**Kick-off: four-way pallet shuttle**

We are to build a low, battery-driven carrier that runs under a pallet in a dense store, lifts it, carries it along the lane, then drives off at right angles along a cross aisle. The customers are integrators who equip food and drink warehouses. They want a middle-priced machine, and their site fitters must be able to change wheels with hand tools. Plan for 200 a year.

**Load and duty**
- 1,500 kg on a 1,200 x 1,000 mm pallet. The load's centre may lie 100 mm off, lengthwise or sideways.
- At least 1 m/s loaded, in both directions.
- No more than 3 s to lift a pallet, and 3 s to change direction.
- Six hours' work from a 48 V battery, then charging without an attendant.
- At most 400 kg empty.

**The rack, which is fixed**
- All rail tops are level and 65 mm wide. Inner faces are 924 mm apart in the lanes and 1,004 mm in the aisles. They may be used for guidance to 10 mm below the top, and the crossings are notched for this.
- Pallets stand with their long side across the lane, on ledges 170 mm above the rails and 1,060 mm apart. Leave 10 mm free below a standing pallet, and 10 mm between a raised pallet and its ledge.
- The aisle leaves 1,250 mm, measured along the lane. No pallets stand in it.
- A position label lies at every pallet place and crossing.

**Safety and surroundings**
- Dry halls, 0 to 40 °C, with dust.
- Emergency stop to IEC 60204-1, within reach at either end. A loaded shuttle must stop within 1 m.
- Nobody can walk into a lane, so a dead shuttle must be towable from either end.

We are a plate-cutting, welding and machining shop. We have no foundry, and this volume won't pay for large dies. Welders' hours are our bottleneck.

**Design reasoning**

Sizes are in mm. Heights count from the rail tops, x runs along the lane and y along the aisle.

**1. The loads that count**

I allow 330 kg for the shuttle, so 1,830 kg or 17.95 kN rolls. Eight lane wheels would carry 2.24 kN each, and four aisle wheels 4.49 kN. With the load 100 off centre, the worst wheels see 2.8 and 5.7 kN, and one lifting bar takes 14.7 x (0.5 + 100/582) = 9.9 kN.

**2. Two wheel sets, one of which moves**

Steered wheels would need only one set. But the rails guide by their inner faces, and a guide that reaches below the rail top can't swivel across the rail. So eight wheels serve the lane and four serve the aisle, and the aisle set moves up and down.

**3. One crank for both strokes**

Separate mechanisms for the pallet and the wheel change would need twice the lift drives. Instead, each end has one frame that carries two aisle wheels and can push up the lifting bars. Cranks of 35 throw move it:
- Level: the shuttle runs in the lane, bars down, with the aisle flanges 3 above the rails.
- Up: the frames raise the bars by 35.
- Down: the aisle wheels close a gap of 10 and raise the body 25. The pallet rides on the lowered bars.

Screw jacks lose on height: 70 of stroke, a nut and two bearings would fill nearly all the room below the deck. A crank also ends at a dead centre under load, so the brakes hold little.

**4. Lift torque and gearbox**

The hardest moment is touch-down on the aisle rails. The crank's arm is then √(35² − 10²) = 33.5, and a frame needs 8.98 kN x 33.5 = 301 N m. A 750 W servo, a 100:1 reducer and a 19:42 gear pair give 165 x 42/19, less losses, or about 340 N m.

The pinion drives one eccentric directly and the other through an idler. They turn in opposite senses, so their side forces cancel. The front bearing of an eccentric carries 4.49 x 91.5/47 = 8.7 kN, and 14.3 kN with the load off centre sideways. At touch-down the gear's tooth force adds about 2.3, so it stays below 16.6 of 19 kN static. Two profile rails guide each frame. The two ends are synchronised by their drives, which stop if they part by 2 degrees.

**5. Lifting bars**

Each bar is a 118 x 6.35 pad on a 63.5 x 25.4 tube, in S355. With half the pallet it sags 5 x 7,360 x 1,052³/(384 x 210,000 x 158,600) = 3.35, and with 9.9 kN about 4.5. Horns on the frames carry its ends. Pins in slotted bronze blocks guide it, and their heads stop it from lifting out. Lowered, it lies on a rib and four outriggers, so the lift carries no pallet weight through the bars in the aisle.

**6. Wheels**

The tyres are TPU, moulded on turned C45 cores. Lane wheels are 130 x 38, aisle wheels 110 x 60. Load over diameter times width is at worst 2,800/4,940 = 0.57 and 5,730/6,600 = 0.87 N/mm².

Separate guide rollers would add pivots and brackets beside the rails. A 7 deep flange on each wheel does the job within the permitted 10. The aisle wheel is cupped over its outer bearing, which shortens the overhang. That bearing then takes 7.1 of its 11.6 kN static, before any side force from the flange.

**7. Lane drive**

A 1,000 W servo with a 15:1 reducer turns a cross shaft by chain, 13 teeth to 15. At 3,000 rpm the shuttle runs 1.18 m/s. The peak of 100 N m gives 100 x 15/13/0.065 = 1,775 N at the rails. Two driven wheels would need a grip of 0.40, too much for dusty rails. With all eight chained together, 0.10 is enough. Rolling at an assumed 2% takes 360 N, against about 800 N rated.

**8. Aisle drive**

An equal servo drives two short shafts under the bars. The wheels travel 35 up and down from them, so telescopic universal shafts make the link, at atan(35/173) = 11 degrees. A chain along the frame would run into the cranks. Rated pull is 45/0.055 = 818 N, and speed is 1.15 m/s.

**9. Chassis**

Two 12.7 ribs, 117 high, run between end bulkheads. In the aisle a centred pallet bends each with about 1.55 kN m. With the load 100 off sideways, one rib takes 1.55 x 9.9/7.36 = 2.1 kN m, which gives some 110 MPa at the chain windows. The welds then see up to 66 x 9.9/7.36 = 89 MPa, above the 80 that they bear two million times, so the ribs must be thicker unless a count of such trips shows that they last. The welds' life under such loads is to be tested. Side plates of 9.5 carry the lane wheels in bearing cartridges. Tabs and slots locate most of the plates, which saves welders' time.

**10. Power, stopping and rescue**

- The battery is lithium iron phosphate, 48 V, 30 Ah. Two copper pads below the floor take the charge.
- A camera reads the position labels. The wheels change only there.
- A stop button sits at each corner, in a recess. The drives brake first, and power is cut after 1.5 s (stop category 1).
- 24 V at a socket in either end frees the travel brakes, and each corner post has an M10 thread for a towing eye.

**11. Cables**

Nothing electric rides on the moving frames. Switches on the bulkheads sense screw heads on the wheel carriers. Cables cross the drive bay on an acetal bridge under the deck, reach the sides through conduits between the chain runs, and pass the wheels in gutters.

**Making**

- Chassis plates: laser-cut S355. Cartridge seats and gearbox dowel holes are finished after welding, which would pull them out of line.
- Covers and deck: DC01, laser-cut and folded.
- Axles and eccentrics: turned 42CrMo4. Gears: hobbed 16MnCr5, case hardened.
- Gear cases and lids: milled from 6061 flat bar, as we have no foundry.
- Radio window in each side cover: moulded ABS, because steel would screen the aerial. The mould is small.
- Treads: punched and embossed aluminium.
- Bought: motors, reducers, chains, sprockets, universal shafts, bearings, profile rails, battery and electronics.

**Assembly and service**

1. Plug the plates together, weld, finish the seats and coat.
2. Fit the rear half of the lane shaft, both travel drives, then the front half.
3. Fit the axles, tension rollers and aisle shafts, and set the chains.
4. Build each gear train in its open lid with the cranks pinned level, close the case and bolt it on.
5. Fit the universal shafts and then the frames, then the floor with the electrics, and the battery.
6. Fit the lane wheels, bars and covers.

For a lane wheel, the fitter takes off a side cover (six screws, and the plugs of its lamp and, on the front cover, of the gauge and switches) and one wheel screw. An aisle wheel is slower: the deck, the frame's beam and the horn over the wheel must come off first.

**Check against the brief**

- Payload 1,500 kg: met by calculation when centred. With the load 100 off lengthwise, one frame needs 10.4 kN x 33.5 = 348 N m. That **misses** the rated 340 but lies within the 500 peak, for a moment. So each lift reducer must be rated for 165 x 348/340 = 169 N m and a tenth more for the guessed losses, or 186. That may make it dearer or longer, and a longer one needs the brake chopper moved, which lies 3 behind the left lift motor; reducer life is to be tested. With the load 100 off sideways, the rib welds see up to 89 MPa, above their 80; section 9 says what that needs.
- Speed: met by calculation, 1.18 and 1.15 m/s.
- Lift: a quarter turn at 80 degrees/s takes 1.1 s, plus ramps. Met by calculation.
- Direction change: with a raised pallet it is a half turn, 2.3 s plus ramps. That is close to 3 s, so to be tested.
- Six hours: 1,440 Wh allows 240 W on average, but loaded travel takes 360 x 1.18 = 425 W at the wheels alone. The customers' share of loaded travel has to be worked out, and a larger battery fitted if this one falls short. To be tested, as is charging.
- Mass: about 330 kg against 400, to be weighed.
- Below a standing pallet: 170 − 152.3 = 17.7 free, met for a flat pallet. Above the ledge: 187.3 − 170 − 4.5 − 1.2 for tilt = 11.6, which leaves 1.6 for squash of the tyres and droop of the pallet's ends; to be tested. If they take more, the treads must be thicker, for which the 17.7 leaves 7.7.
- Between the rails: 920 of 924 over the lane flanges and 1,000 of 1,004 over the aisle flanges, met.
- Between ledges: the selector knob reaches 517 of 530 from the middle, met. Aisle: 1,126 of 1,250 over the stop buttons, met.
- Stopping: peak pull and rolling drag give (1,775 + 360)/1,830 = 1.17 m/s², so 1.18²/(2 x 1.17) = 0.6 m plus reaction. To be tested.
- Emergency stop at either end: provided; proof to the standard is to be tested.
- Towing from either end: **missed** for now inside a lane. Threads and release sockets are there, but no tool yet that reaches in to hook on and plug in the 24 V. A rescue trolley, low enough for the standing pallets, must run in on the lane rails and do both, and a rope must haul the two out: to pull 360 N by its own wheels at a grip of 0.10, it would have to weigh some 370 kg. Its hold on the shuttle, its drive and winch, its reach into the deepest lane and its price have to be worked out.
- 0 to 40 °C and dust: to be tested.
- Wheel change with hand tools: possible for both sets, but long for the aisle wheels; to be tested.
- Cost: not costed. The welders' hours for 200 a year have to be worked out too.

Weak spots:
- In the aisle the tread ribs stand only 2.3 above the deck, so a bowed pallet board may rub; thicker treads would cure that too.
- A finger can reach the side chains from below through the floor's notches, so the shuttle must be switched off before anyone works under it. Upright sheet guards must also close the way from the notches to the chains; their room between the sprocket hubs on one side and the swinging universal shafts and wheel carriers on the other has to be worked out.
- The lane shaft sees about 160 MPa at its motor keyway at peak pull, and needs an endurance test. First its fatigue limit in C45, with the keyway's notch, has to be worked out; if that is too low, the shaft must be 42CrMo4 like the axles.

I haven't yet worked the stronger lift reducers, the chain guards or the rescue trolley into the model below. I won't release it until all three are settled, and with them the rib welds, the lane shaft and the battery's size.

design.py (build123d, millimetres) builds the pieces and their assembly, and ends with product, the parts list, where each made piece names the folder of its shop programs. Its other words: bodies: what moves as one, the first standing still; joins: how the copies of a body hold; joints: a tree, each at 0 in the pose drawn; stops: copies that meet at the end of a range; loops: pins that close a linkage; couples: gears, screws, belts and cables; followers: pushed along until they touch; rolls: how it runs on the floor; cables: drawn only; order: each copy with the way it comes from, and how far; show: about six seconds of the product at work; along: threaded on before the wire is fixed; carries: the load of its use; yearly: how many are made in a year; spec: the ratings, loads, sizes and flows of such a product; drives: what moves each axis; tools: tool points with their payload. Part 1 of 4:

FILE: design.py
"""Four-way pallet shuttle for 1,500 kg: x runs along the storage lane, y along the cross aisle; heights count from the rails' top."""

import math
from collections import defaultdict
from contextlib import contextmanager

from build123d import *


# ---------------------------------------------------------------- stock and standards
SKIN, DECK_T, SHEET, LIGHT, PLATE, HEAVY = 1.9, 2.66, 3.04, 6.35, 9.53, 12.7  # sheet and plate gauges
PITCH = {3: 0.5, 4: 0.7, 5: 0.8, 6: 1, 8: 1.25, 10: 1.5, 12: 1, 22: 1}  # ISO metric; fine threads on sensors and switches
CLEAR = {3: 3.4, 4: 4.5, 5: 5.5, 6: 6.6, 8: 9, 10: 11}  # ISO 273 clearance holes
LEAD_IN = 0.5  # chamfer on shaft ends, shoulders and bores
EDGE_BREAK = 0.3  # on cut edges that a hand meets; not drawn
TIGHT, SLIP, PRESS = 0.01, 0.02, 0.03  # on a diameter: k6 under a bearing, g6 under a keyed hub, P7 round a dowel, pin or outer ring
KEYS = {10: (8, 5, 3.3), 8: (7, 4, 3.3), 6: (6, 3.5, 2.8)}  # DIN 6885 by width: height, depth in shaft, depth in hub
SHAFT_CLIPS = {25: (1.2, 23.9, 1.3, 3), 17: (1, 16.2, 1.1, 2.3), 12: (1, 11.5, 1.1, 1.8)}  # DIN 471: ring, groove, groove width, ring width
BORE_CLIPS = {52: (2, 55, 2.15, 4.7), 62: (2, 65, 2.15, 5.5)}  # DIN 472, likewise
BEARINGS = {6205: (25, 52, 15, 33.6), 6305: (25, 62, 17, 36.6), 6206: (30, 62, 16, 40), 6208: (40, 80, 18, 52.6)}  # ISO 15: bore, outside, width, inner ring's shoulder

# ---------------------------------------------------------------- body and covers
LENGTH, WIDTH, HEIGHT = 1120, 1000, 150
SKIRT_Z, SKIRT_STEP = 15, (190, 20)  # lower edge; half length and height of its raised middle
CORNER, EDGE_R = 48, 10  # cut corners; rounded top edge
ARCH_R, CUSP_Z = 69, 82
CORNER_SLOT = (16, 108, 84, 3)  # width, height, middle's height, offset toward the end
FACET_HALF, FACET_TOP, FACET_FOOT = 195, (150, 26), (178, 14)  # half lengths, and distances from the edge
FACET_Y, FACET_Z, FACET_WALL = 468, 131, 3  # where the facet's window meets the steel
DECK_SLOT, DECK_SLOT_AT = (40, 9), (527, 426)
LAMP, LAMP_Y = (38, 7), 456  # cut-out of the status lamp
GAUGE, GAUGE_Z = (58, 24), 110  # cut-out of the battery gauge
RANGER, RANGER_AT = (28, 52), (141, 60)  # window of the distance sensor
CONTROL_X, CONTROL_Z, PANEL_HOLE = (-80, -40, 40, 80), 42, 22.3  # IEC 60947-5-1 D22
FASCIA, FASCIA_Z, FASCIA_SLOT = (230, 46), 47, (28, 3)  # the plate round the controls, and the slot between them
STOP_X, STOP_Y, STOP_Z, STOP_ROOM = 539, 397, 52, 40  # a stop button at each corner: its head stands 3 proud, with this radius free for the palm
RELEASE_Z, RELEASE_HOLE, TOW_AT = 116, 30, (370, 117.5)  # for rescue: brake release socket, and M10 thread for a towing eye
RETURN_SCREWS = ((370, 100), (370, 135))
HEM_HALF, HEM_W, HEM_SCREWS, HEM_Y = 110, 28, (-90, 90), 483  # lower flange of the side covers
DECK_LIP, COVER_LIP, DECK_HOLE, DECK_SCREW_Y = 14, 12, 5.5, 190
CSK_M4, CSK_M8 = 8.96, 17.92  # ISO 10642 heads

# ---------------------------------------------------------------- bars
BAR_Y, BAR_W, TREAD_L, BAR_GAP = 291, 118, 1016, 2
BAR_TUBE, TUBE_R, TUBE_HALF = (63.5, 25.4, 4.76), 7, 490  # welded under the pad: 750 kg sags the bar 3.4, 1/310 of its span
PAD_Z = 141.7  # underside of the pad
BAR_Z, TUBE_Z, BAR_END_FROM = PAD_Z - LIGHT, PAD_Z - BAR_TUBE[1], 400  # undersides of the end plates and of the tube
BAR_HOLE, BAR_NOTCH = (529, -29, 12), (26, 12)  # hole (x, y from the bar's middle, diameter) and notch in each end
CELL, RIB_PITCH, RIB_W, RIB_H, RIB_LENGTHS = 60, 11, 4, 1.2, (52, 36, 20)  # five-bar tread pattern
TREAD_HOLE = 4.8
TREAD_SCREWS = [(k * CELL * math.sqrt(2), s * 47) for k in (-5, 0, 5) for s in (-1, 1)]
PIN_AT, PIN_D, PIN_L, PIN_HEAD = (443, 244), 16, 74, (22, 5)  # guide pins
BLOCK, BLOCK_Y, BLOCK_Z, BLOCK_SCREWS = (31.75, 58, 25.4), 200, 98, (210, 226)  # their blocks
PIN_SLOT, PIN_SWING = 16.2, 1.5  # a loaded bar swings its pins 0.6 outward

# ---------------------------------------------------------------- chains: ISO 606 08B-1
LINK, ROLLER, LINK_H, LINK_PIN, TEETH, SMALL_TEETH = 12.7, 8.51, 11.8, (4.45, 17), 15, 13
PITCH_R = {teeth: LINK / 2 / math.sin(math.pi / teeth) for teeth in (TEETH, SMALL_TEETH)}
SPROCKET_R, SPROCKET_OD, SPROCKET_HUB = PITCH_R[TEETH], {TEETH: 66.2, SMALL_TEETH: 58.2}, {TEETH: 45, SMALL_TEETH: 37}
SPROCKET_T, SPROCKET_L, SPROCKET_GRUB = 7.2, 28, 14
LINKS = {"Left chain": 56, "Right chain": 64, "Pair chain": 38, "Cross chain": 108, "Lane motor chain": 26, "Aisle motor chain": 32}
FAR_TEETH = {**dict.fromkeys(LINKS, TEETH), "Lane motor chain": SMALL_TEETH}
SPAN = {name: LINK / 4 * (free + math.sqrt(free**2 - 2 * ((TEETH - far) / math.pi) ** 2))  # between the sprockets
        for name, far in FAR_TEETH.items() for free in [LINKS[name] - (TEETH + far) / 2]}
# Each chain can be set for 1.7 to 2.2% of wear: the eight at the sides by rollers, the others by sliding the lane reducer and the aisle shafts.
JOCKEY, JOCKEY_POST, JOCKEY_X = (12, 30, 45), (25, 42.5), 185  # tension roller: bore, outside, width; its post; its place on the long chains
LONG_SET, PAIR_SET = (13, 44), (4, 28)  # how far it pushes a new and a worn chain into its loop
MOTOR_SLIDE, SHAFT_SLIDE = (-0.5, 3.5), (-0.5, 10)
CHAIN_WINDOW, CLIP_SIDE, WINDOW_SAG = (22, 17), 1, 3  # in the ribs, set off to the side of the connecting links' clips
CHAIN_RAIL, CHAIN_RAIL_SCREWS = (20, 470, 10), [(0, y) for y in (-200, 0, 200)]  # carries the cross chain's lower run

# ---------------------------------------------------------------- wheels and axles; z of an axle counts outward from its wall
AXLE_Z, LANE_WHEEL, AISLE_WHEEL, TYRE_T = 65, 130, 110, 8
WHEEL_TREAD = {LANE_WHEEL: (13, 51), AISLE_WHEEL: (8, 68)}  # four aisle wheels carry what eight lane wheels do: 0.68 N/mm2 of diameter times width
WHEEL_HUB = {LANE_WHEEL: (19, 43), AISLE_WHEEL: (38, 62)}
GUIDE_H, GUIDE_T, GUIDE_LEAN = 7, 6, 10  # every wheel has a flange that runs along its rail's inner side
BACKING_T, BACKING_COVER = 3, 2  # the flange's steel, and the polyurethane over its edge
WHEEL_RIM, WHEEL_DISH, WHEEL_CUP = 6, 8, 76  # flat rim, and the slope inside it; an aisle wheel reaches back over its outer bearing
WHEEL_HOLES = {LANE_WHEEL: (62, 14), AISLE_WHEEL: (50, 10)}  # circle and diameter of the six holes
CAP_D, CAP_T = 36, 6
SHAFT_D, COLLAR_D, AXLE_FROM = 25, 32, {LANE_WHEEL: -115, AISLE_WHEEL: -101}
AXLE_KEY, WHEEL_KEY, SHAFT_KEY = (50, -87), 20, 25  # length and middle of the sprockets' key; lengths of the others
FLANGE_D, FLANGE_T, FLANGE_PCD, PILOT_D, NOSE_D, LIP_D = 94, 6, 81, 68, 62, 44  # bearing cartridge
CARTRIDGE_FROM, CARTRIDGE_TO, PILOT_L, SPACER_L = -51, 17, 20, 30
AISLE_FLANGE, AISLE_PCD, AISLE_PILOT, AISLE_NOSE, AISLE_LIP = (98, 8), 86, 74, 72, 54  # the aisle wheels' cartridge
AISLE_CARTRIDGE = (-34, 37)
AXLE_BEARING = {LANE_WHEEL: 6205, AISLE_WHEEL: 6305}  # the outer one takes 3.5 of 7.8 kN static in the lane, 5.6 of 11.6 in the aisle
OUTER_SEAT = {LANE_WHEEL: CARTRIDGE_TO - 3, AISLE_WHEEL: AISLE_CARTRIDGE[1] - 2}  # outer face of the outer bearing
INNER_SEAT = {wheel: z - 2 * BEARINGS[AXLE_BEARING[wheel]][2] - SPACER_L for wheel, z in OUTER_SEAT.items()}  # inner face of the inner bearing
CHAIN_PLANES = (-61, -61 - SPROCKET_L)
LANE_SHAFT_Z = 95
SHAFT_RISE = LANE_SHAFT_Z - AXLE_Z
LEFT_RUN, RIGHT_RUN, MOTOR_RUN = (math.sqrt(SPAN[name] ** 2 - SHAFT_RISE**2) for name in ("Left chain", "Right chain", "Lane motor chain"))
INNER_X = (LEFT_RUN + RIGHT_RUN) / 2
OUTER_X = INNER_X + SPAN["Pair chain"]
LANE_SHAFT_X = LEFT_RUN - INNER_X
LANE_MOTOR_X = LANE_SHAFT_X + MOTOR_RUN
CHAIN_SLOPES = {name: math.asin(SHAFT_RISE / SPAN[name]) for name in ("Left chain", "Right chain", "Lane motor chain")}
RIGHT_TURN = 360 / TEETH  # the right-hand wheels stand one tooth further on
AISLE_Y = SPAN["Cross chain"] / 2
AISLE_MOTOR_Y = SPAN["Aisle motor chain"] - AISLE_Y

# ---------------------------------------------------------------- chassis
FRAME_Z = 18  # lower edge of all plates
SIDE_Y, RIB_Y, CROSS_X, OUTRIGGER_X, END_X, MOTOR_Y = 447, 242, 100, 228, 427, 140  # side and end: outer faces; the others: inner
SIDE_IN, RIB_OUT, END_IN, CROSS_OUT = SIDE_Y - PLATE, RIB_Y + HEAVY, END_X - HEAVY, CROSS_X + PLATE
COVER_Z, DECK_Z, POST_X = HEIGHT - SKIN, HEIGHT - DECK_T, LENGTH / 2 - SKIN  # undersides, and the inside of the covers' ends
POST_Y, POST_Z, DECK_BEARER, DECK_POST, DUCT_Z = 358, 92, 222, 40, 129
CUT_PLAY, SHAFT_HOLE, WINDOW_R = 0.3, 36, 5  # play of a pilot or tab in a cut hole; hole that passes a shaft with its key
TAB_Z, TAB_L, POST_TAB_Z = (55, 85), 6, (126, 140)  # tabs and slots locate the plates for welding
DRIVER_HOLE = 9  # passes a long hexagon bit
SWING_WINDOW = (54, 64)  # for a universal shaft
LOOM_AT, LOOM_HOLE, LOOM_NOTCH, CONDUIT = (42, 98), 32, (487, 24, 21), (21.4, 25)  # the conduit passes a loom's M16 plug, 18.5 across
SIDE_FLOOR_X, RIB_FLOOR_X = (-357, -160, 160, 357), (-340, 0, 340)
MOTOR_PLATE = (0, 108)  # free edge and top
FLOOR_NOTCH, FLOOR_WING = (290, 262, 346), 475  # room for the universal shafts; guard under the chains

# ---------------------------------------------------------------- travel drives
MOTOR_SQ, MOTOR_PCD, MOTOR_PILOT, MOTOR_SHAFT, MOTOR_FLANGE = 80, 90, 70, (19, 35), 10  # 80 mm servo flange
MOTOR_KEY = (25, 20)
MOTOR_PLUGS = {"power": -35, "brake": -105, "encoder": -138}
TRAVEL_MOTOR_L, LIFT_MOTOR_L, TRAVEL_REDUCER_L, LIFT_REDUCER_L = 160, 155, 105, 120
TRAVEL_RATIO, LIFT_RATIO = 15, 100  # at 3000 rpm it runs 1.18 m/s in the lane and 1.15 in the aisle
REDUCER_D, REDUCER_PCD, REDUCER_PILOT, REDUCER_SHAFT = 90, 80, (68, 8), (22, 10)  # the shaft's diameter and shoulder
REDUCER_TIP, REDUCER_KEY = {"Travel": 46, "Lift": 58}, {"Travel": (32, 28), "Lift": (45, 34)}
MOTOR_CHAIN = REDUCER_SHAFT[1] + SPROCKET_L - SPROCKET_T / 2  # from a reducer's face to its chain; the hub lies on the shoulder
AISLE_CHAIN_X = CROSS_OUT - MOTOR_CHAIN
UNIT_BOLTS, UNIT_W, UNIT_FOOT, UNIT_H, UNIT_GRUB = 75, 60, 8, 25.5, 21  # flange unit UFL005
LANE_UNIT_TILT, AISLE_UNIT_TILT = 30, 45
COUPLING_D, COUPLING_L = 45, 70
AISLE_SHAFT_HALF, YOKE_D, YOKE_L, YOKE_BORE, YOKE_GRUB, TRUNNION = 170, 50, 56, 32, 42, 10  # DIN 808 universal shaft, 25 x 50

# ---------------------------------------------------------------- lift; z of the gearbox counts outward from the bulkhead
LIFT_Z, THROW = 81, 35
MODULE, GEAR_TEETH, PINION_TEETH, BACKLASH = 2.5, 42, 19, 0.1
MESH = MODULE * (GEAR_TEETH + PINION_TEETH) / 2
CRANK_Y = MESH + MODULE * GEAR_TEETH / 2
PINION_Y, IDLER_Y = MESH - CRANK_Y, 2 * MESH - CRANK_Y
GEAR_AXES = (-CRANK_Y, IDLER_Y, CRANK_Y)
CASE_L, CASE_H, CASE_T, CASE_FLOOR, LID_T = 396, 127, 49, 19, 22
GEAR_ROOM, PINION_ROOM, PINION_HOLE, PINION_POCKET = 114, 98, 56, (44, 10)
REAR_BEARING, CRANK_BEARING = 6206, 6208  # the 6208 takes 8.7 of 19 kN static, and 14.3 with the pallet 100 off centre
BEARING_LIPS, END_PLAY = {REAR_BEARING: 54, CRANK_BEARING: 70}, 0.2
CASE_BOLTS, LID_BOLTS = ([(s * y, t * 51) for s in (-1, 1) for t in (-1, 1)] for y in (185, MESH))  # into the bulkhead; into the case
CASE_DOWELS = [(-188, -33), (188, 33)]
DOWEL_SLOT = (9, 8 + SLIP, 11)  # length, width, depth: the first dowel places the lid, and the second only keeps it from turning
DRIVE_WINDOW = (-57.5, 105, 93)  # in the bulkhead: middle, width, height
GEAR_SEAT, GEAR_HUB, PINION_HUB, GEAR_FACE, GEAR_KEY = 36, 46, 40, (20, 48), (10, 25)  # the key's width and length
# Gears and pinion are shrunk on, so the reversing torque passes by friction: 780 N m at a gear, 500 at the pinion, which sees 142 and 226 at the peak.
GEAR_SHRINK, PINION_SHRINK = 0.04, 0.03
DISC_D, DISC_FROM, DISC_TO, DISC_COLLAR = 98, 72.5, 90, 48
TIMING_R, TIMING_PIN = 48, 8  # a setting pin through each disc's notch into the lid holds the cranks level until the gearbox is closed
PIN_SEAT, PIN_COLLAR, TRACK_ROLLER = 20, 24, (17, 40, 21)  # NUTR17: bore, outside, width
CRANK_PIN, ROLLER_D, ROLLER_W = TRACK_ROLLER
RAIL_Y, RAIL_L, RAIL_W, RAIL_PITCH, RAIL_SEAT, RAIL_GROOVE = 54, 130, 15, 60, 9.7, 3  # size 15 profile rail
RAIL_PLAY = 0.5  # in its groove, all on the outer side: each rail is pushed against the inner flank, and these two, milled in one set-up, align the pair
CARRIAGE_L, CARRIAGE_H, CARRIAGE_HOLES = 56.6, 24, (38, 30)
BEAM_X = END_X + CASE_T + LID_T - RAIL_GROOVE + CARRIAGE_H
BEAM_L, BEAM_H, BEAM_T, BEAM_TOP, SLOT_W = 452, 82.55, 22.225, 111, ROLLER_D + 0.2
HORN_T, HORN_FROM, HORN_TIP, HORN_ROOM = 27, 236, (346, 52), AISLE_WHEEL / 2 + 2
HORN_SEAT, HORN_RELIEF, HORN_GUIDE_ROOM = 7, 0.6, (AISLE_WHEEL + 2 * GUIDE_H + 4, 9.5)
CARRIER_X, CARRIER_T, CARRIER_R = BEAM_X - HORN_T, 19, 49
ARM_Y, ARM_H, JOINT_Y, JOINT_BOLTS, JOINT_DOWELS, JOINT_L = 200, 70, 213, (-9, 9), (-25, 25), 65
# Two inductive switches see two screw heads on a carrier, all one throw apart: the upper alone is up, both are midway, the lower alone is down.
HOME_Y, HOME_L, HOME_GAP, FLAGS, FLAG_H = 224, 70, 2, (-THROW / 2, THROW / 2), 6
HOME_Z = [AXLE_Z + z for z in FLAGS]
CROSS_1 = AISLE_SHAFT_HALF - YOKE_BORE + YOKE_L
CROSS_2 = CARRIER_X + AXLE_FROM[AISLE_WHEEL] + YOKE_BORE - YOKE_L

# ---------------------------------------------------------------- electrics
BATTERY, BATTERY_AT, TRAY_H = (280, 222, 106), (262, 111), 20
STRAP_W, FOAM_T = 30, DUCT_Z - FRAME_Z - SKIN - BATTERY[2]  # the strap squeezes its pads to this, from 4.5
BRIDGE_Y, BRIDGE_T, BRIDGE_SCREWS = (-162, 135), 2, (-132, 76)  # carries the cables over the drive bay
GUTTER_X, GUTTER_L, GUTTER_W, GUTTER_Z, GUTTER_SCREWS = 345, 240, 21, (123, 140, 147.5), ((-25, 129), (25, 129))  # and over the wheels
PANEL, PANEL_X, PANEL_T = (286, 470), -261, LIGHT  # aluminium plate that carries and cools the electrics
PANEL_Z = FRAME_Z + PANEL_T
PANEL_SCREWS = [(PANEL_X + dx, y) for dx in (-125, 95) for y in (-10, 80)]
EAR = 4  # mounting feet of the bought housings
DRIVE, DRIVE_AT = (44, 100, 80), [(x, 172) for x in (-345, -283, -221, -159)]
CONTACTOR, CONTACTOR_AT = (52, 52, 60), (-152, -192)
FUSE, FUSE_AT = (30, 84, 34), (-137, -90)
BUS, BUS_AT = (50, 80, 44), (-200, -80)
CHOPPER, CHOPPER_AT = (30, 100, 60), (-134, 45)
DIN_L, DIN_AT = 220, (-290, -185)  # EN 60715 rail 35 x 7.5
DIN_UNITS = {"Controller": (-340, 100, 75), "Safety relay": (-272, 22.5, 85), "Converter": (-235, 40, 85), "Precharge unit": (-198, 22.5, 75)}  # x, width, height
BOARD, BOARD_AT, BOARD_HOLES, STANDOFF = (150, 90, 1.6), (-320, -70), (140, 80), 10
BOARD_PLUGS = {"supply": (55, -35), "safety": (35, -35), "key": (12, -35), "controller": (-25, -33), "near loom": (-45, 35), "far loom": (-5, 35),
               **{f"brake {k + 1}": (22 + 12 * k, 35) for k in range(4)}, **{f"home {k + 1}": (-66, -18 + 12 * k) for k in range(4)}}
CHARGE_BLOCK, CHARGE_AT, CHARGE_PITCH, CHARGE_SCREWS = (56, 150, 12), (-35, -110), 70, (40, 134)
PAD_D, PAD_T, PAD_BOSS = 40, 6, 16
SPLITTER, SPLITTER_AT = (46, 96, 18), (-140, 105)  # sensor and panel distribution box
PORT_PITCH, PORT, PORTS_X, LOOM_PORT = 14, (8, 4), -13, (34, 16, 2)  # its M8 sockets (IEC 61076-2-104); place, diameter and height of the loom's
READER, READER_AT, READER_SCREWS, READER_WINDOW, READER_PLUG = (56, 56, 45), (-34, 70), 62, 36, (-18, 0)  # looks down at the rack's position codes
RADIO, RADIO_AT = (30, 70, 18), (115, 118)
EYE, EYE_Z, EYE_SCREWS = (40, 36, 20), 126, ((0, -8), (0, 8))  # pallet sensor
BUMPER, BUMPER_BACK, BUMPER_SCREWS, BRACKET_X = (20, 112, 16), 19, (-30, 30), 547  # obstacle sensor behind a corner slot


# ================================================================ features that many pieces share
BASE = (Align.CENTER, Align.CENTER, Align.MIN)
UP, DOWN = Vector(0, 0, 1), Vector(0, 0, -1)


def square(pcd):
    """Four places on a bolt circle, on the diagonals."""
    return [(sx * pcd / math.sqrt(8), sy * pcd / math.sqrt(8)) for sx in (-1, 1) for sy in (-1, 1)]


def slab(x0, x1, y0, y1, radius=0, mode=Mode.ADD):
    """A rectangle between its edges, in the open sketch."""
    with Locations(((x0 + x1) / 2, (y0 + y1) / 2)):
        if radius:
            RectangleRounded(abs(x1 - x0), abs(y1 - y0), radius, mode=mode)
        else:
            Rectangle(abs(x1 - x0), abs(y1 - y0), mode=mode)


def bores(points, diameter, at=(0, 0)):
    """Round holes in the open sketch."""
    with Locations(*[(at[0] + x, at[1] + y) for x, y in points]):
        Circle(diameter / 2, mode=Mode.SUBTRACT)


def rod(diameter, z0, z1, mode=Mode.ADD):
    """A cylinder on the z axis of the open part."""
    with Locations((0, 0, z0)):
        Cylinder(diameter / 2, z1 - z0, align=BASE, mode=mode)


def brick(length, width, z0, z1, mode=Mode.ADD):
    """A block on the z axis of the open part."""
    with Locations((0, 0, z0)):
        Box(length, width, z1 - z0, align=BASE, mode=mode)


def blind_thread(points, way, size, depth):
    """Tapped holes whose mouths face `way`; the drill goes three pitches deeper."""
    with Locations(*[Plane(point, z_dir=way) for point in points]):
        CounterBoreHole((size - PITCH[size]) / 2, size / 2, depth, depth + 3 * PITCH[size])


def stepped(start, *steps, inside=False):
    """(radius, z) along a shaft or bore of (diameter, end) steps, with a lead-in at each outside corner."""
    points, cut = [], LEAD_IN if inside else -LEAD_IN
    for k, (diameter, end) in enumerate(steps):
        r = diameter / 2
        before, after = (not 0 <= n < len(steps) or (steps[n][0] - diameter) * cut > 1.5 * LEAD_IN for n in (k - 1, k + 1))
        points += [(r + cut, start), (r, start + LEAD_IN)] if before else [(r, start)]
        points += [(r, end - LEAD_IN), (r + cut, end)] if after else [(r, end)]
        start = end
    return points


def half_section(outside, inside=None):
    """The sketch that is revolved for a turned piece."""
    with BuildSketch(Plane.XZ) as section:
        Polygon(*outside, *(inside or [(0, outside[0][1]), (0, outside[-1][1])])[::-1], align=None)
    return section.sketch


def strip(plane, points, thick, radius):
    """The section of bent sheet that lies to the left of the points."""
    right = [Vector(point) for point in points]
    normals = [UP.cross(b - a).normalized() for a, b in zip(right, right[1:])]
    left = [point + (m + n) * thick / (1 + m.dot(n)) for point, m, n in zip(right, normals[:1] + normals, normals + normals[-1:])]
    bends = [(a, b) if m.cross(n).Z > 0 else (b, a) for a, b, m, n in zip(left[1:], right[1:], normals, normals[1:])]
    with BuildSketch(plane) as section:
        Polygon(*right, *left[::-1], align=None)
        for corners, r in zip(zip(*bends), (radius, radius + thick)):
            fillet([v for v in section.vertices() if any((v.center() - corner).length < 0.01 for corner in corners)], r)
    return section.sketch


def key_seat(diameter, length, middle, width=8):
    """A closed keyway on the +x side of a shaft."""
    with BuildSketch(Plane((diameter / 2 - KEYS[width][1], 0, middle), x_dir=(0, 0, 1), z_dir=(1, 0, 0))) as seat:
        SlotOverall(length, width)
    extrude(seat.sketch, width, mode=Mode.SUBTRACT)


def key_slot(bore, z0, z1, width=8):
    """An open keyway on the +x side of a hub."""
    with Locations((bore / 4 + KEYS[width][2] / 2, 0)):
        brick(bore / 2 + KEYS[width][2], width, z0, z1, Mode.SUBTRACT)


def grub_hole(z, hub):
    """M6 through the wall of a hub, opposite the key."""
    with Locations(Plane((0, 0, z), z_dir=(-1, 0, 0))):
        rod(6, 0, hub / 2 + 1, Mode.SUBTRACT)


def clip_groove(diameter, z):
    """The groove of a DIN 471 circlip, from z up."""
    _, floor, width, _ = SHAFT_CLIPS[diameter]
    revolve(half_section([(diameter, z), (diameter, z + width)], [(floor / 2, z), (floor / 2, z + width)]), Axis.Z, mode=Mode.SUBTRACT)


def lead_in(points, diameter, way=UP):
    """Chamfers the mouths of bores that face `way`."""
    with Locations(*[Plane(point, z_dir=way) for point in points]):
        Cone(diameter / 2 - LEAD_IN, diameter / 2 + LEAD_IN, 2 * LEAD_IN, align=(Align.CENTER, Align.CENTER, Align.MAX), mode=Mode.SUBTRACT)


def slide(points, diameter, travel, at=(0, 0)):
    """Slotted holes along x in the open sketch."""
    with Locations(*[(at[0] + x + sum(travel) / 2, at[1] + y) for x, y in points]):
        SlotCenterToCenter(travel[1] - travel[0], diameter, mode=Mode.SUBTRACT)


def tab_slot(x0, x1, heights=TAB_Z):
    """Takes the tab of a plate that stands between x0 and x1."""
    with Locations(((x0 + x1) / 2, sum(heights) / 2)):
        Rectangle(abs(x1 - x0) + CUT_PLAY, heights[1] - heights[0] + CUT_PLAY, mode=Mode.SUBTRACT)


def gear_outline(teeth, z):
    """Involute teeth of 20 degrees, one of them on +x."""
    pitch_r, angle = MODULE * teeth / 2, math.radians(20)
    base_r, root_r, tip_r = pitch_r * math.cos(angle), pitch_r - 1.25 * MODULE, pitch_r + MODULE
    involute = lambda r: math.tan(math.acos(base_r / r)) - math.acos(base_r / r)
    half = lambda r: (math.pi * MODULE / 2 - BACKLASH) / (2 * pitch_r) + involute(pitch_r) - involute(r)
    form_r = max(base_r + 0.05, root_r + 0.4 * MODULE)
    radii = [form_r + (tip_r - form_r) * k / 4 for k in range(5)]
    with BuildSketch(Plane.XY.offset(z)) as outline:
        with BuildLine():
            for n in range(teeth):
                at = lambda r, a: (r * math.cos(a + math.tau * n / teeth), r * math.sin(a + math.tau * n / teeth))
                foot = half(form_r) + 0.12 * MODULE / root_r
                for side in (-1, 1):
                    Spline(*[at(r, side * half(r)) for r in radii])
                    Line(at(form_r, side * half(form_r)), at(root_r, side * foot))
                ThreePointArc(at(tip_r, -half(tip_r)), at(tip_r, 0), at(tip_r, half(tip_r)))
                ThreePointArc(at(root_r, foot), at(root_r, math.pi / teeth), at(root_r, math.tau / teeth - foot))
        make_face()
    return outline.sketch


def chain_height(x):
    """Height of the line between the lane shaft and the inner axle on that side."""
    return LANE_SHAFT_Z - SHAFT_RISE * abs(x - LANE_SHAFT_X) / (LEFT_RUN if x < 0 else RIGHT_RUN)


def lower_run(x, push):
    """Height of a long chain's lower run at x, when its roller pushes it up so far."""
    near, far = (-INNER_X, LANE_SHAFT_X) if x < 0 else (INNER_X, LANE_SHAFT_X)
    roller = math.copysign(JOCKEY_X, x)
    return chain_height(x) - SPROCKET_R + push * min((x - end) / (roller - end) for end in (near, far))


JOCKEY_REACH = SPROCKET_R + LINK_H / 2 + JOCKEY[1] / 2 + 0.05  # from the line of centres, when it only touches
LONG_CHAINS = {-1: "Left chain", 1: "Right chain"}
LONG_JOCKEYS = {e: (e * JOCKEY_X, chain_height(e * JOCKEY_X) - (JOCKEY_REACH - LONG_SET[0]) / math.cos(CHAIN_SLOPES[name])) for e, name in LONG_CHAINS.items()}
PAIR_JOCKEYS = {e: (e * (INNER_X + OUTER_X) / 2, AXLE_Z + JOCKEY_REACH - PAIR_SET[0]) for e in LONG_CHAINS}
LANE_UNIT_HOLES, AISLE_UNIT_HOLES = ([(s * UNIT_BOLTS / 2 * math.cos(a), s * UNIT_BOLTS / 2 * math.sin(a)) for s in (-1, 1)]
                                     for a in map(math.radians, (LANE_UNIT_TILT, AISLE_UNIT_TILT)))
CARTRIDGE_SEATS = [(s * x, AXLE_Z) for s in (-1, 1) for x in (INNER_X, OUTER_X)] + [(LANE_SHAFT_X, LANE_SHAFT_Z)]


def feet(size):
    """Distance of a bought housing's two screws from its middle, along its length."""
    return size[1] / 2 + 5


# ================================================================ chassis: plates drawn with y as height above the rail
def outrigger_slots():
    for s in (-1, 1):
        for x in (CROSS_X, OUTRIGGER_X):
            tab_slot(s * x, s * (x + PLATE))


def make_side_plate():
    """The cartridges' seats are bored in line once the chassis is welded."""
    with BuildPart() as plate:
        with BuildSketch():
            slab(-POST_X, POST_X, FRAME_Z, COVER_Z)
            outrigger_slots()
            for seat in CARTRIDGE_SEATS:
                bores([seat], PILOT_D)
                bores(square(FLANGE_PCD), 6, seat)
            bores([LOOM_AT], LOOM_HOLE)
            for jockeys, travel in ((LONG_JOCKEYS, LONG_SET[1] - LONG_SET[0]), (PAIR_JOCKEYS, PAIR_SET[0] - PAIR_SET[1])):
                with Locations(*[(x, z + travel / 2) for x, z in jockeys.values()]):
                    SlotCenterToCenter(abs(travel), CLEAR[8], rotation=90, mode=Mode.SUBTRACT)
            x, width, depth = LOOM_NOTCH
            for s in (-1, 1):
                tab_slot(s * (POST_X - PLATE), s * POST_X, POST_TAB_Z)
                slab(s * x - width / 2, s * x + width / 2, COVER_Z - depth, COVER_Z + depth, WINDOW_R, Mode.SUBTRACT)
                bores(EYE_SCREWS, 4, (s * DECK_SLOT_AT[0], EYE_Z))
                bores([(0, z) for z in BUMPER_SCREWS], 4, (s * BRACKET_X, CORNER_SLOT[2]))
                bores(GUTTER_SCREWS, 4, (s * GUTTER_X, 0))
                bores([(s * feet(SPLITTER), 0)], 4, SPLITTER_AT)
                bores([(s * feet(RADIO), 0)], 4, RADIO_AT)
                bores([(0, s * feet(RANGER))], 4, RANGER_AT)
        extrude(amount=PLATE)
        blind_thread([(x, FRAME_Z, PLATE / 2) for x in SIDE_FLOOR_X], (0, -1, 0), 5, 11)
    return plate.part


def make_rib():
    """The pallet bends its middle with 1.55 kN m: 77 MPa in the unbroken top chord, and 66 at most at the welds, which bear 80 two million times."""
    with BuildPart() as rib:
        with BuildSketch():
            slab(-END_IN, END_IN, FRAME_Z, BAR_Z)  # the lowered bar's ends rest on its top edge
            slab(-END_X, END_X, *TAB_Z)
            outrigger_slots()
            bores([(LANE_SHAFT_X, LANE_SHAFT_Z)], SHAFT_HOLE)
            bores(LANE_UNIT_HOLES, 8, (LANE_SHAFT_X, LANE_SHAFT_Z))
            bores([LOOM_AT], LOOM_HOLE)
            bores(square(REDUCER_PCD)[:2], DRIVER_HOLE, (LANE_MOTOR_X, AXLE_Z))  # the lane reducer's other two screws lie behind chain windows
            for run, sag in ((-SPROCKET_R, 0), (SPROCKET_R, WINDOW_SAG)):  # the aisle chains' runs
                with Locations(*[(s * (AISLE_CHAIN_X + CLIP_SIDE), AXLE_Z + run - sag / 2) for s in (-1, 1)]):
                    RectangleRounded(CHAIN_WINDOW[0], CHAIN_WINDOW[1] + sag, WINDOW_R, mode=Mode.SUBTRACT)
        extrude(amount=HEAVY)
        blind_thread([(x, FRAME_Z, HEAVY / 2) for x in RIB_FLOOR_X], (0, -1, 0), 5, 11)
    return rib.part


def make_cross_member():
    """One carries the aisle reducer, whose screws are driven through the same holes of the other."""
    with BuildPart() as member:
        with BuildSketch():
            slab(-RIB_Y, RIB_Y, FRAME_Z, DUCT_Z)  # the looms pass over it
            slab(-RIB_Y - TAB_L, RIB_Y + TAB_L, *TAB_Z)
            slab(-DECK_POST / 2, DECK_POST / 2, DUCT_Z, DECK_Z)
            tab_slot(MOTOR_Y, MOTOR_Y + PLATE)
            bores([(AISLE_MOTOR_Y, AXLE_Z)], REDUCER_PILOT[0] + CUT_PLAY)
            bores(square(REDUCER_PCD), CLEAR[6], (AISLE_MOTOR_Y, AXLE_Z))
        extrude(amount=PLATE)
        blind_thread([(0, DECK_Z, PLATE / 2)] + [(y, DUCT_Z, PLATE / 2) for y in BRIDGE_SCREWS], (0, 1, 0), 4, 10)
        blind_thread([(BATTERY_AT[1], DUCT_Z, PLATE / 2)], (0, 1, 0), 5, 11)
    return member.part


def make_bulkhead():
    with BuildPart() as bulkhead:
        with BuildSketch():
            slab(-RIB_OUT, RIB_OUT, FRAME_Z, BAR_Z)
            slab(-DECK_BEARER, DECK_BEARER, BAR_Z, DECK_Z)
            for s in (-1, 1):
                tab_slot(s * RIB_Y, s * RIB_OUT)
            slab(BATTERY_AT[1] - STRAP_W / 2 - 1, BATTERY_AT[1] + STRAP_W / 2 + 1, DUCT_Z, HEIGHT, mode=Mode.SUBTRACT)
            with Locations((DRIVE_WINDOW[0], LIFT_Z)):
                RectangleRounded(*DRIVE_WINDOW[1:], WINDOW_R, mode=Mode.SUBTRACT)
            bores(CASE_BOLTS, 8, (0, LIFT_Z))
            bores(CASE_DOWELS, 8, (0, LIFT_Z))
            bores([(s * y, BLOCK_Z + BLOCK[2] / 2) for s in (-1, 1) for y in BLOCK_SCREWS], 8)
            bores([(-HOME_Y, z) for z in HOME_Z], 12.5)
            bores(square(MOTOR_PCD), DRIVER_HOLE, (AISLE_MOTOR_Y, AXLE_Z))
        extrude(amount=HEAVY)
        lead_in([(y, LIFT_Z + z, HEAVY) for y, z in CASE_DOWELS], 8)
        blind_thread([(s * DECK_SCREW_Y, DECK_Z, HEAVY / 2) for s in (-1, 1)], (0, 1, 0), 4, 10)
        blind_thread([(BATTERY_AT[1], DUCT_Z, HEAVY / 2)], (0, 1, 0), 5, 11)
    return bulkhead.part


def outrigger_outline(x):
    """A plate from rib to side plate that bears the lowered bar's tube, with windows for both runs of the long lane chains."""
    slab(RIB_OUT, SIDE_IN, FRAME_Z, TUBE_Z)
    slab(BAR_Y + BAR_TUBE[0] / 2 + 2 * BAR_GAP, SIDE_IN, FRAME_Z, BAR_Z)
    slab(RIB_OUT - TAB_L, SIDE_IN + TAB_L, *TAB_Z)
    faces, room = [s * (x + dx) for s in (-1, 1) for dx in (0, PLATE)], LINK_H / 2 + 2.5
    for heights in ([chain_height(at) + SPROCKET_R for at in faces], [lower_run(at, push) for at in faces for push in LONG_SET]):
        slab(SIDE_Y + CHAIN_PLANES[1] - 12, SIDE_Y + CHAIN_PLANES[0] + 12, math.floor(min(heights) - room), math.ceil(max(heights) + room), WINDOW_R, Mode.SUBTRACT)


def make_inner_outrigger():
    """The aisle shaft's bearing slides outward on it, to set the aisle chains."""
    with BuildPart() as outrigger:
        with BuildSketch():
            outrigger_outline(CROSS_X)
            slide([(0, 0)], SHAFT_HOLE, SHAFT_SLIDE, (AISLE_Y, AXLE_Z))
            slide(AISLE_UNIT_HOLES, CLEAR[8], SHAFT_SLIDE, (AISLE_Y, AXLE_Z))
        extrude(amount=PLATE)
    return outrigger.part


def make_outer_outrigger():
    with BuildPart() as outrigger:
        with BuildSketch():
            outrigger_outline(OUTRIGGER_X)
            with Locations((AISLE_Y, AXLE_Z)):  # the universal shaft swings in this, and a driver reaches the bearing's screws
                SlotOverall(*SWING_WINDOW[::-1], rotation=90, mode=Mode.SUBTRACT)
                SlotCenterToCenter(UNIT_BOLTS, DRIVER_HOLE + 3, rotation=AISLE_UNIT_TILT, mode=Mode.SUBTRACT)
        extrude(amount=PLATE)
    return outrigger.part


def make_motor_plate():
    """The lane reducer slides on it, to set its chain; all four screws lie clear of the chain's runs."""
    with BuildPart() as plate:
        with BuildSketch():
            slab(MOTOR_PLATE[0], CROSS_X, FRAME_Z, MOTOR_PLATE[1])
            slab(CROSS_X, CROSS_X + TAB_L, *TAB_Z)
            bores([(LANE_SHAFT_X, LANE_SHAFT_Z)], SPROCKET_OD[TEETH] + 1.5)  # lets the lane shaft's sprocket by
            slide([(0, 0)], REDUCER_PILOT[0] + CUT_PLAY, MOTOR_SLIDE, (LANE_MOTOR_X, AXLE_Z))
            slide(square(REDUCER_PCD), CLEAR[6], MOTOR_SLIDE, (LANE_MOTOR_X, AXLE_Z))
        extrude(amount=PLATE)
    return plate.part


def make_corner_post():
    with BuildPart() as post:
        with BuildSketch():
            slab(POST_Y, SIDE_IN, POST_Z, COVER_Z)
            slab(SIDE_IN, SIDE_IN + TAB_L, *POST_TAB_Z)
            bores(RETURN_SCREWS, 5)
            bores([TOW_AT], 10)
            bores([(STOP_Y, RELEASE_Z)], RELEASE_HOLE)
        extrude(amount=PLATE)
    return post.part


def make_stop_plate():
    """Closes the recess behind a stop button; the two at the rear carry the release sockets too."""
    with BuildPart() as plate:
        with BuildSketch():
            slab(POST_Y, SIDE_IN, FRAME_Z, POST_Z)
            slab(STOP_Y - 17, STOP_Y + 17, STOP_Z, RELEASE_Z + 17, WINDOW_R)
            bores([(STOP_Y, STOP_Z), (STOP_Y, RELEASE_Z)], PANEL_HOLE)
        extrude(amount=SHEET)
    return plate.part


FLOOR_SCREWS = [(x, s * y) for xs, y in ((SIDE_FLOOR_X, SIDE_Y - PLATE / 2), (RIB_FLOOR_X, RIB_Y + HEAVY / 2)) for x in xs for s in (-1, 1)]
HEM_HOLES = [(x, s * HEM_Y) for x in HEM_SCREWS for s in (-1, 1)]
CHARGE_HOLES = [(sx * CHARGE_SCREWS[0] / 2, sy * CHARGE_SCREWS[1] / 2) for sx in (-1, 1) for sy in (-1, 1)]
PAD_PLACES = [(0, -CHARGE_PITCH / 2), (0, CHARGE_PITCH / 2)]


def make_floor():
    with BuildPart() as floor:
        with BuildSketch():
            Rectangle(2 * FLOOR_NOTCH[0], 2 * SIDE_Y)
            Rectangle(2 * END_X, 2 * FLOOR_NOTCH[1])
            RectangleRounded(2 * HEM_HALF, WIDTH - 14, WINDOW_R)  # tabs that hold the side covers' hems
            for s in (-1, 1):
                slab(-FLOOR_WING, FLOOR_WING, s * FLOOR_NOTCH[2], s * SIDE_Y, WINDOW_R)
            bores(FLOOR_SCREWS + HEM_HOLES + PANEL_SCREWS, CLEAR[5])
            bores(CHAIN_RAIL_SCREWS, CLEAR[5], (-AISLE_CHAIN_X, 0))
            bores(square(READER_SCREWS), CLEAR[4], READER_AT)
            bores([READER_AT], READER_WINDOW)
            bores(CHARGE_HOLES, CLEAR[5], CHARGE_AT)
            bores(PAD_PLACES, PAD_D + 10, CHARGE_AT)
        extrude(amount=SHEET)
    return floor.part


# ================================================================ covers: drawn for the +y side
DECK_Y, COVER_Y = BAR_Y - BAR_W / 2 - BAR_GAP, BAR_Y + BAR_W / 2 + BAR_GAP
DECK_SCREWS = [(s * (END_X - HEAVY / 2), t * DECK_SCREW_Y) for s in (-1, 1) for t in (-1, 1)] + [(s * (CROSS_X + PLATE / 2), 0) for s in (-1, 1)]
SKIRT = Plane((0, WIDTH / 2, 0), x_dir=(1, 0, 0), z_dir=(0, -1, 0))  # the side's outer face, looking in
CORNER_FACE = Plane((LENGTH / 2 - CORNER / 2, WIDTH / 2 - CORNER / 2, 0), x_dir=(1, -1, 0), z_dir=(-1, -1, 0))
SKIRT_HALF = LENGTH / 2 - CORNER - 2 * SKIN * math.tan(math.pi / 8)  # up to the corner's bend


def folded_pan(length, width, end_depth, side_depth, thick, top):
    """A sheet with four edges folded down, in the open part."""
    for plane, half, depth, across in ((Plane.XZ, length / 2, end_depth, width / 2), (Plane.YZ, width / 2, side_depth, length / 2)):
        extrude(strip(plane, [(half, top - depth), (half, top), (-half, top), (-half, top - depth)], thick, thick), across - 2.5 * thick, both=True)


def make_deck():
    with BuildPart() as deck:
        folded_pan(LENGTH, 2 * DECK_Y, HEIGHT - SKIRT_Z, DECK_LIP, DECK_T, HEIGHT)  # its long ends hide the lifting frames
        with Locations(*[(x, y, HEIGHT) for x, y in DECK_SCREWS]):
            CounterSinkHole(DECK_HOLE / 2, CSK_M4 / 2, counter_sink_angle=90)
    return deck.part


def side_cover(toward):
    """Edge strip, skirt and corners; `toward` is the sign of the product's +x in this piece."""
    x_end, y_out, y_lip, z_round = LENGTH / 2, WIDTH / 2, COVER_Y + 2 * SKIN, HEIGHT - EDGE_R
    with BuildPart() as cover:
        wrap = [(x_end, y_lip), (x_end, y_out - CORNER), (x_end - CORNER, y_out), (SKIRT_HALF - 5, y_out)]
        extrude(strip(Plane.XY.offset(SKIRT_Z), wrap, SKIN, SKIN), COVER_Z - 0.2 - SKIRT_Z, dir=UP)
        with BuildSketch(CORNER_FACE):
            start = 2 * SKIN * math.tan(math.pi / 8) - CORNER / math.sqrt(2)
            Polygon((start - 20, z_round - 2), (start, z_round - 2), (start + 14, COVER_Z), (start - 20, COVER_Z), align=None)  # passes under the round edge
            with Locations((CORNER_SLOT[3], CORNER_SLOT[2])):
                RectangleRounded(*CORNER_SLOT[:2], 3)
        extrude(amount=12, both=True, mode=Mode.SUBTRACT)
        with Locations(*[Plane((x_end, y, z), z_dir=(1, 0, 0)) for y, z in RETURN_SCREWS]):
            Hole(CLEAR[5] / 2, PLATE)
        with BuildSketch(Plane.YZ.offset(x_end)):
            slab(0, STOP_Y + STOP_ROOM, -HEIGHT, STOP_Z + STOP_ROOM, STOP_ROOM)  # open below, so that the cover lifts off past the stop button
            with Locations(TOW_AT):
                Circle(CLEAR[10] / 2)
        extrude(amount=-2 * SKIN, mode=Mode.SUBTRACT)
        mirror(about=Plane.YZ)
        extrude(strip(Plane.YZ, [(y_out, SKIRT_Z), (y_out, HEIGHT), (FACET_Y, HEIGHT)], SKIN, EDGE_R - SKIN), SKIRT_HALF, both=True)
        extrude(strip(Plane.YZ, [(y_lip + 5, HEIGHT), (COVER_Y, HEIGHT), (COVER_Y, HEIGHT - COVER_LIP)], SKIN, SKIN), POST_X - 2, both=True)
        with BuildSketch(Plane.XY.offset(COVER_Z)):
            half = [(x_end, y_lip), (x_end, y_out - CORNER), (x_end - CORNER + EDGE_R, y_out - EDGE_R)]
            Polygon(*half, *[(-x, y) for x, y in half[::-1]], align=None)
        extrude(amount=SKIN)
        with BuildSketch(Plane.XY.offset(FACET_Z)):
            slab(-FACET_HALF, FACET_HALF, FACET_Y, y_out + 1)
            with Locations((-DECK_SLOT_AT[0], DECK_SLOT_AT[1]), DECK_SLOT_AT):
                RectangleRounded(*DECK_SLOT, 3)
            with Locations((0, LAMP_Y)):
                Rectangle(LAMP[0] + 0.4, LAMP[1] + 0.4)
        extrude(amount=HEIGHT, mode=Mode.SUBTRACT)
        with BuildSketch(SKIRT):
            for s in (-1, 1):
                with Locations((s * INNER_X, AXLE_Z), (s * OUTER_X, AXLE_Z)):
                    Circle(ARCH_R)
                slab(s * (INNER_X - ARCH_R), s * (OUTER_X + ARCH_R), 0, AXLE_Z)
                slab(s * INNER_X, s * OUTER_X, 0, CUSP_Z)
                slab(s * HEM_HALF, s * (HEM_HALF + 2), 0, FRAME_Z + 3 * SKIN)  # relief beside the hem
            half, step = SKIRT_STEP
            Polygon((-half - 10, SKIRT_Z), (half + 10, SKIRT_Z), (half, step), (-half, step), align=None)
            slab(-HEM_HALF, HEM_HALF, 0, FRAME_Z + 2 * SKIN)
            with Locations((toward * RANGER_AT[0], RANGER_AT[1])):
                RectangleRounded(*RANGER, 3)
        extrude(amount=2 * SKIN, mode=Mode.SUBTRACT)
        extrude(strip(Plane.YZ, [(y_out - HEM_W, FRAME_Z), (y_out, FRAME_Z), (y_out, FRAME_Z + 8)], SKIN, SKIN), HEM_HALF, both=True)
        with Locations(*[(x, HEM_Y, FRAME_Z) for x in HEM_SCREWS]):
            Hole(6.4 / 2, PLATE)  # for M5 clinch nuts
    return cover.part


def make_rear_cover():
    with BuildPart() as cover:
        add(side_cover(1))
        with Locations(*[Plane((s * LENGTH / 2, STOP_Y, RELEASE_Z), z_dir=(1, 0, 0)) for s in (-1, 1)]):
            Hole(RELEASE_HOLE / 2, PLATE)
    return cover.part


def control_holes():
    with BuildSketch() as holes:
        with Locations(*[(x, CONTROL_Z) for x in CONTROL_X]):
            Circle(PANEL_HOLE / 2)
        with Locations((0, CONTROL_Z)):
            SlotOverall(*FASCIA_SLOT)
    return holes.sketch


def make_front_cover():
    with BuildPart() as cover:
        add(side_cover(-1))
        with BuildSketch(SKIRT):
            with Locations((0, GAUGE_Z)):
                Rectangle(GAUGE[0] + 0.4, GAUGE[1] + 0.4)
            add(control_holes())
        extrude(amount=2 * SKIN, mode=Mode.SUBTRACT)
    return cover.part


def make_control_panel():
    """Lies on the front skirt; the four switches clamp it."""
    with BuildPart() as panel:
        with BuildSketch():
            with Locations((0, FASCIA_Z)):
                RectangleRounded(*FASCIA, 3)
            add(control_holes(), mode=Mode.SUBTRACT)
        extrude(amount=SKIN)
    return panel.part


def facet_recess(grow):
    """The scoop that the bevel takes out of the round edge."""
    top, foot = Vector(0, WIDTH / 2 - FACET_TOP[1], HEIGHT), Vector(0, WIDTH / 2, HEIGHT - FACET_FOOT[1])
    slope, bevel = (foot - top).length, Plane(top, x_dir=(1, 0, 0), z_dir=(0, FACET_FOOT[1], FACET_TOP[1]))
    with BuildPart() as recess:
        for rise in (-grow, EDGE_R):
            with BuildSketch(bevel.offset(rise)):
                short, long = (half + rise + 1.5 * grow for half in (FACET_TOP[0], FACET_FOOT[0]))
                more = 3 * grow * (long - short) / slope
                Polygon((more - short, -3 * grow), (short - more, -3 * grow), (long + more, slope + 3 * grow), (-long - more, slope + 3 * grow), align=None)
        loft()
    return recess.part


FACET_TONGUE, FACET_PLAY, DRAFT = 7, 0.3, math.tan(math.radians(1))
FACET_UNDERSIDE = [(FACET_Y - FACET_TONGUE, COVER_Z - FACET_WALL), (FACET_Y + 2, COVER_Z - FACET_WALL), (FACET_Y + 4, HEIGHT - FACET_WALL),
                   (WIDTH / 2 - FACET_WALL - 1, HEIGHT - FACET_WALL), (WIDTH / 2 - FACET_WALL, FACET_Z), (WIDTH / 2, FACET_Z)]


def make_facet():
    """The bevelled middle of the top edge: a plastic window for the radio behind it."""
    lean, half, edge = (HEIGHT - FACET_Z) * DRAFT, FACET_HALF - FACET_PLAY / 2, FACET_Y + FACET_PLAY
    with BuildPart() as facet:
        with BuildSketch(Plane.YZ) as section:
            Polygon((WIDTH / 2, FACET_Z), (WIDTH / 2 - lean, HEIGHT), (edge, HEIGHT), (edge, COVER_Z), (FACET_Y - FACET_TONGUE, COVER_Z), FACET_UNDERSIDE[0],
                    (FACET_UNDERSIDE[0][0], FACET_Z), align=None)
            fillet(section.vertices().group_by(Axis.Y)[-1].sort_by(Axis.X)[-1], EDGE_R)
        extrude(amount=half, both=True)
        with BuildPart(mode=Mode.SUBTRACT):
            with BuildSketch(Plane.YZ) as room:
                Polygon(*FACET_UNDERSIDE[:-1], (FACET_UNDERSIDE[0][0], FACET_Z), align=None)
                fillet(room.vertices().group_by(Axis.Y)[-1].sort_by(Axis.X)[-1], EDGE_R - FACET_WALL)
            extrude(amount=half, both=True)
            add(facet_recess(FACET_WALL), mode=Mode.SUBTRACT)
        add(facet_recess(0), mode=Mode.SUBTRACT)
        with BuildSketch(Plane.XZ):  # draft on the ends
            Polygon((-half, FACET_Z), (half, FACET_Z), (half - lean, HEIGHT), (lean - half, HEIGHT), align=None)
        extrude(amount=-WIDTH, mode=Mode.INTERSECT)
    return facet.part


BUMPER_FACE = CORNER_FACE.offset(BUMPER_BACK).location * Pos(CORNER_SLOT[3], CORNER_SLOT[2]) * Rot(0, 180, 0)  # the obstacle sensor's back


def make_sensor_bracket():
    """Drawn about the height of the corner slot's middle, so that it serves upside down too."""
    seat = BUMPER_FACE.position
    knee = (seat.X + seat.Y - SIDE_Y - SKIN, SIDE_Y + SKIN)
    under = (knee[0] - SKIN * math.tan(math.pi / 8), SIDE_Y)
    with BuildPart() as bracket:
        extrude(strip(Plane.XY, [(under[0] - 22, under[1] + 22), under, (BRACKET_X + 7, SIDE_Y)], SKIN, SKIN), BUMPER_SCREWS[1] + 12, both=True)
        with Locations(*[Plane(point, z_dir=way) for z in BUMPER_SCREWS for point, way in (((BRACKET_X, SIDE_Y, z), (0, 1, 0)), ((seat.X, seat.Y, z), (1, 1, 0)))]):
            Hole(CLEAR[4] / 2, 2 * SKIN)
    return bracket.part

# ================================================================ bars: drawn about their middle line, outer edge at +y
PIN_HOLES = [(s * PIN_AT[0], PIN_AT[1] - BAR_Y) for s in (-1, 1)]


def make_bar_beam():
    width, height, wall = BAR_TUBE
    with BuildPart() as beam:
        with BuildSketch(Plane.YZ):
            RectangleRounded(width, height, TUBE_R)
            RectangleRounded(width - 2 * wall, height - 2 * wall, TUBE_R - wall, mode=Mode.SUBTRACT)
        extrude(amount=TUBE_HALF, both=True)
    return beam.part


def make_bar_end():
    """Forks round the tube's end, under the pad, and lies on the horn; welded along the tube and across its inner end. Turned over, it serves at the other end."""
    with BuildPart() as end:
        with BuildSketch():
            slab(BAR_END_FROM, LENGTH / 2, -BAR_W / 2, BAR_W / 2, WINDOW_R)
            slab(0, TUBE_HALF, -(BAR_TUBE[0] + CUT_PLAY) / 2, (BAR_TUBE[0] + CUT_PLAY) / 2, mode=Mode.SUBTRACT)
            slab(TREAD_L / 2 + 1, TREAD_L / 2 + 1 + BAR_NOTCH[0], BAR_W / 2 - 2 * BAR_NOTCH[1], BAR_W / 2 - BAR_NOTCH[1], 3, Mode.SUBTRACT)
            bores([BAR_HOLE[:2]], BAR_HOLE[2])
            bores(PIN_HOLES[1:], CLEAR[8])
        extrude(amount=LIGHT)
    return end.part


def make_bar_pad():
    with BuildPart() as pad:
        with BuildSketch():
            Rectangle(TREAD_L, BAR_W)
            bores(PIN_HOLES, 15)  # the guide pins' screws lie sunk in these
            bores(TREAD_SCREWS, 4)
        extrude(amount=LIGHT)
    return pad.part


def tread_ribs():
    """(x, y, angle, length) of each raised rib: groups of five, crossing, cut short at the edges."""
    period, ribs = CELL * math.sqrt(2), []
    for row in (-1, 0, 1):
        angle = -45 if row else 45
        along, across = Vector(1, 0).rotate(Axis.Z, angle), Vector(0, 1).rotate(Axis.Z, angle)
        for column in range(-7, 7):
            for k in range(-2, 3):
                middle = Vector((column + abs(row) / 2) * period, row * period / 2) + across * k * RIB_PITCH
                for length in RIB_LENGTHS:
                    centre = middle + along * row * (RIB_LENGTHS[0] - length) / 2
                    reach = length / math.sqrt(8) + 3 * SHEET
                    near_screw = any(abs((at - centre).dot(along)) < length / 2 + 4 * SHEET and abs((at - centre).dot(across)) < RIB_W / 2 + 4 * SHEET
                                     for at in map(Vector, TREAD_SCREWS))
                    if abs(centre.X) + reach < TREAD_L / 2 and abs(centre.Y) + reach < BAR_W / 2 and not near_screw:
                        ribs.append((centre.X, centre.Y, angle, length))
                        break
    return ribs


def make_tread_strip():
    with BuildPart() as tread:
        with BuildSketch():
            Rectangle(TREAD_L, BAR_W)
        extrude(amount=SHEET)
        for length in RIB_LENGTHS:
            with BuildPart(mode=Mode.PRIVATE) as rib:
                with BuildSketch():
                    Rectangle(length + 2 * RIB_H, RIB_W + 2 * RIB_H)
                extrude(amount=RIB_H, taper=45)
            for z, mode in ((SHEET, Mode.ADD), (0, Mode.SUBTRACT)):  # embossed from below
                with Locations(*[Location((x, y, z), angle) for x, y, angle, size in tread_ribs() if size == length]):
                    add(rib.part, mode=mode)
        with Locations(*[(x, y, SHEET) for x, y in TREAD_SCREWS]):
            CounterSinkHole(TREAD_HOLE / 2, CSK_M4 / 2, counter_sink_angle=90)
    return tread.part


GUIDE_PIN = stepped(-PIN_L - PIN_HEAD[1], (PIN_HEAD[0], -PIN_L), (PIN_D - 0.04, 0))
PIN_THREAD = 18


def make_guide_pin():
    with BuildPart() as pin:
        revolve(half_section(GUIDE_PIN), Axis.Z)
        blind_thread([(0, 0, 0)], UP, 8, PIN_THREAD)
    return pin.part


def pin_slot():
    with BuildSketch() as slot:
        with Locations((PIN_AT[0] - END_X + PIN_SWING / 2, PIN_AT[1])):
            SlotCenterToCenter(PIN_SWING, PIN_SLOT)
    return slot.sketch


def make_guide_block():
    """x counts from the bulkhead, y from the product's middle, z from the block's middle."""
    with BuildPart() as block:
        with BuildSketch():
            slab(0, BLOCK[0], BLOCK_Y, BLOCK_Y + BLOCK[1])
            add(pin_slot(), mode=Mode.SUBTRACT)
        extrude(amount=BLOCK[2] / 2, both=True)
        chamfer([edge for face in block.faces().filter_by(Plane.XY) for edge in face.inner_wires()[0].edges()], LEAD_IN)
        with Locations(*[Plane((0, y, 0), z_dir=(1, 0, 0)) for y in BLOCK_SCREWS]):
            Hole(CLEAR[8] / 2)
    return block.part


# ================================================================ wheels and axles
def core_lines(wheel):
    """Outside and inside of a wheel's steel core: dished on both faces, and flanged at the back, where a bevel locks the tyre."""
    (start, end), (hub_from, hub_to) = WHEEL_TREAD[wheel], WHEEL_HUB[wheel]
    r, edge, back = wheel / 2 - TYRE_T, wheel / 2 + GUIDE_H - BACKING_COVER, start - GUIDE_T
    rim, dish, face = r - WHEEL_RIM, r - WHEEL_RIM - WHEEL_DISH, back + BACKING_T
    outside = [(edge - 1, back), (edge, back + 1), (edge, face), (r + start - face, face), (r, start), (r, end)]
    hollow = [(rim, back), (rim, start), (dish, hub_from)] if wheel == LANE_WHEEL else [(WHEEL_CUP / 2, back), (WHEEL_CUP / 2, hub_from - 1), (WHEEL_CUP / 2 - 1, hub_from)]
    return outside, [*hollow, *stepped(hub_from, (SHAFT_D, hub_to), inside=True), (dish, hub_to), (rim, end)]


def wheel_core(wheel):
    (circle, hole), (hub_from, hub_to) = WHEEL_HOLES[wheel], WHEEL_HUB[wheel]
    with BuildPart() as core:
        revolve(half_section(*core_lines(wheel)), Axis.Z)
        key_slot(SHAFT_D, hub_from, hub_to)
        with PolarLocations(circle / 2, 6):
            rod(hole, hub_from, hub_to, Mode.SUBTRACT)
    return core.part


def make_lane_wheel():
    return wheel_core(LANE_WHEEL)


def make_aisle_wheel():
    return wheel_core(AISLE_WHEEL)


def tyre(wheel):
    (start, end), r = WHEEL_TREAD[wheel], wheel / 2
    tip = (r + GUIDE_H, start - GUIDE_H * math.tan(math.radians(GUIDE_LEAN)))
    with BuildPart() as ring:
        with BuildSketch(Plane.XZ) as section:
            Polygon((tip[0], start - GUIDE_T), tip, (r, start), (r, end), *core_lines(wheel)[0][::-1], align=None)
            fillet([v for v in section.vertices() if v.X > r - 0.1 and v.Y > tip[1] - 0.1], 2)
        revolve(axis=Axis.Z)
    return ring.part


def make_lane_tyre():
    return tyre(LANE_WHEEL)


def make_aisle_tyre():
    return tyre(AISLE_WHEEL)


CAP_OUTSIDE = [(CAP_D / 2, 0), (CAP_D / 2, CAP_T - 2), (CAP_D / 2 - 2, CAP_T)]
CAP_INSIDE = [(CLEAR[8] / 2, 0), (CLEAR[8] / 2, CAP_T - (CSK_M8 - CLEAR[8]) / 2), (CSK_M8 / 2, CAP_T)]


def make_wheel_cap():
    with BuildPart() as cap:
        revolve(half_section(CAP_OUTSIDE, CAP_INSIDE), Axis.Z)
    return cap.part


INNER_GROOVE = {wheel: z - SHAFT_CLIPS[SHAFT_D][2] for wheel, z in INNER_SEAT.items()}
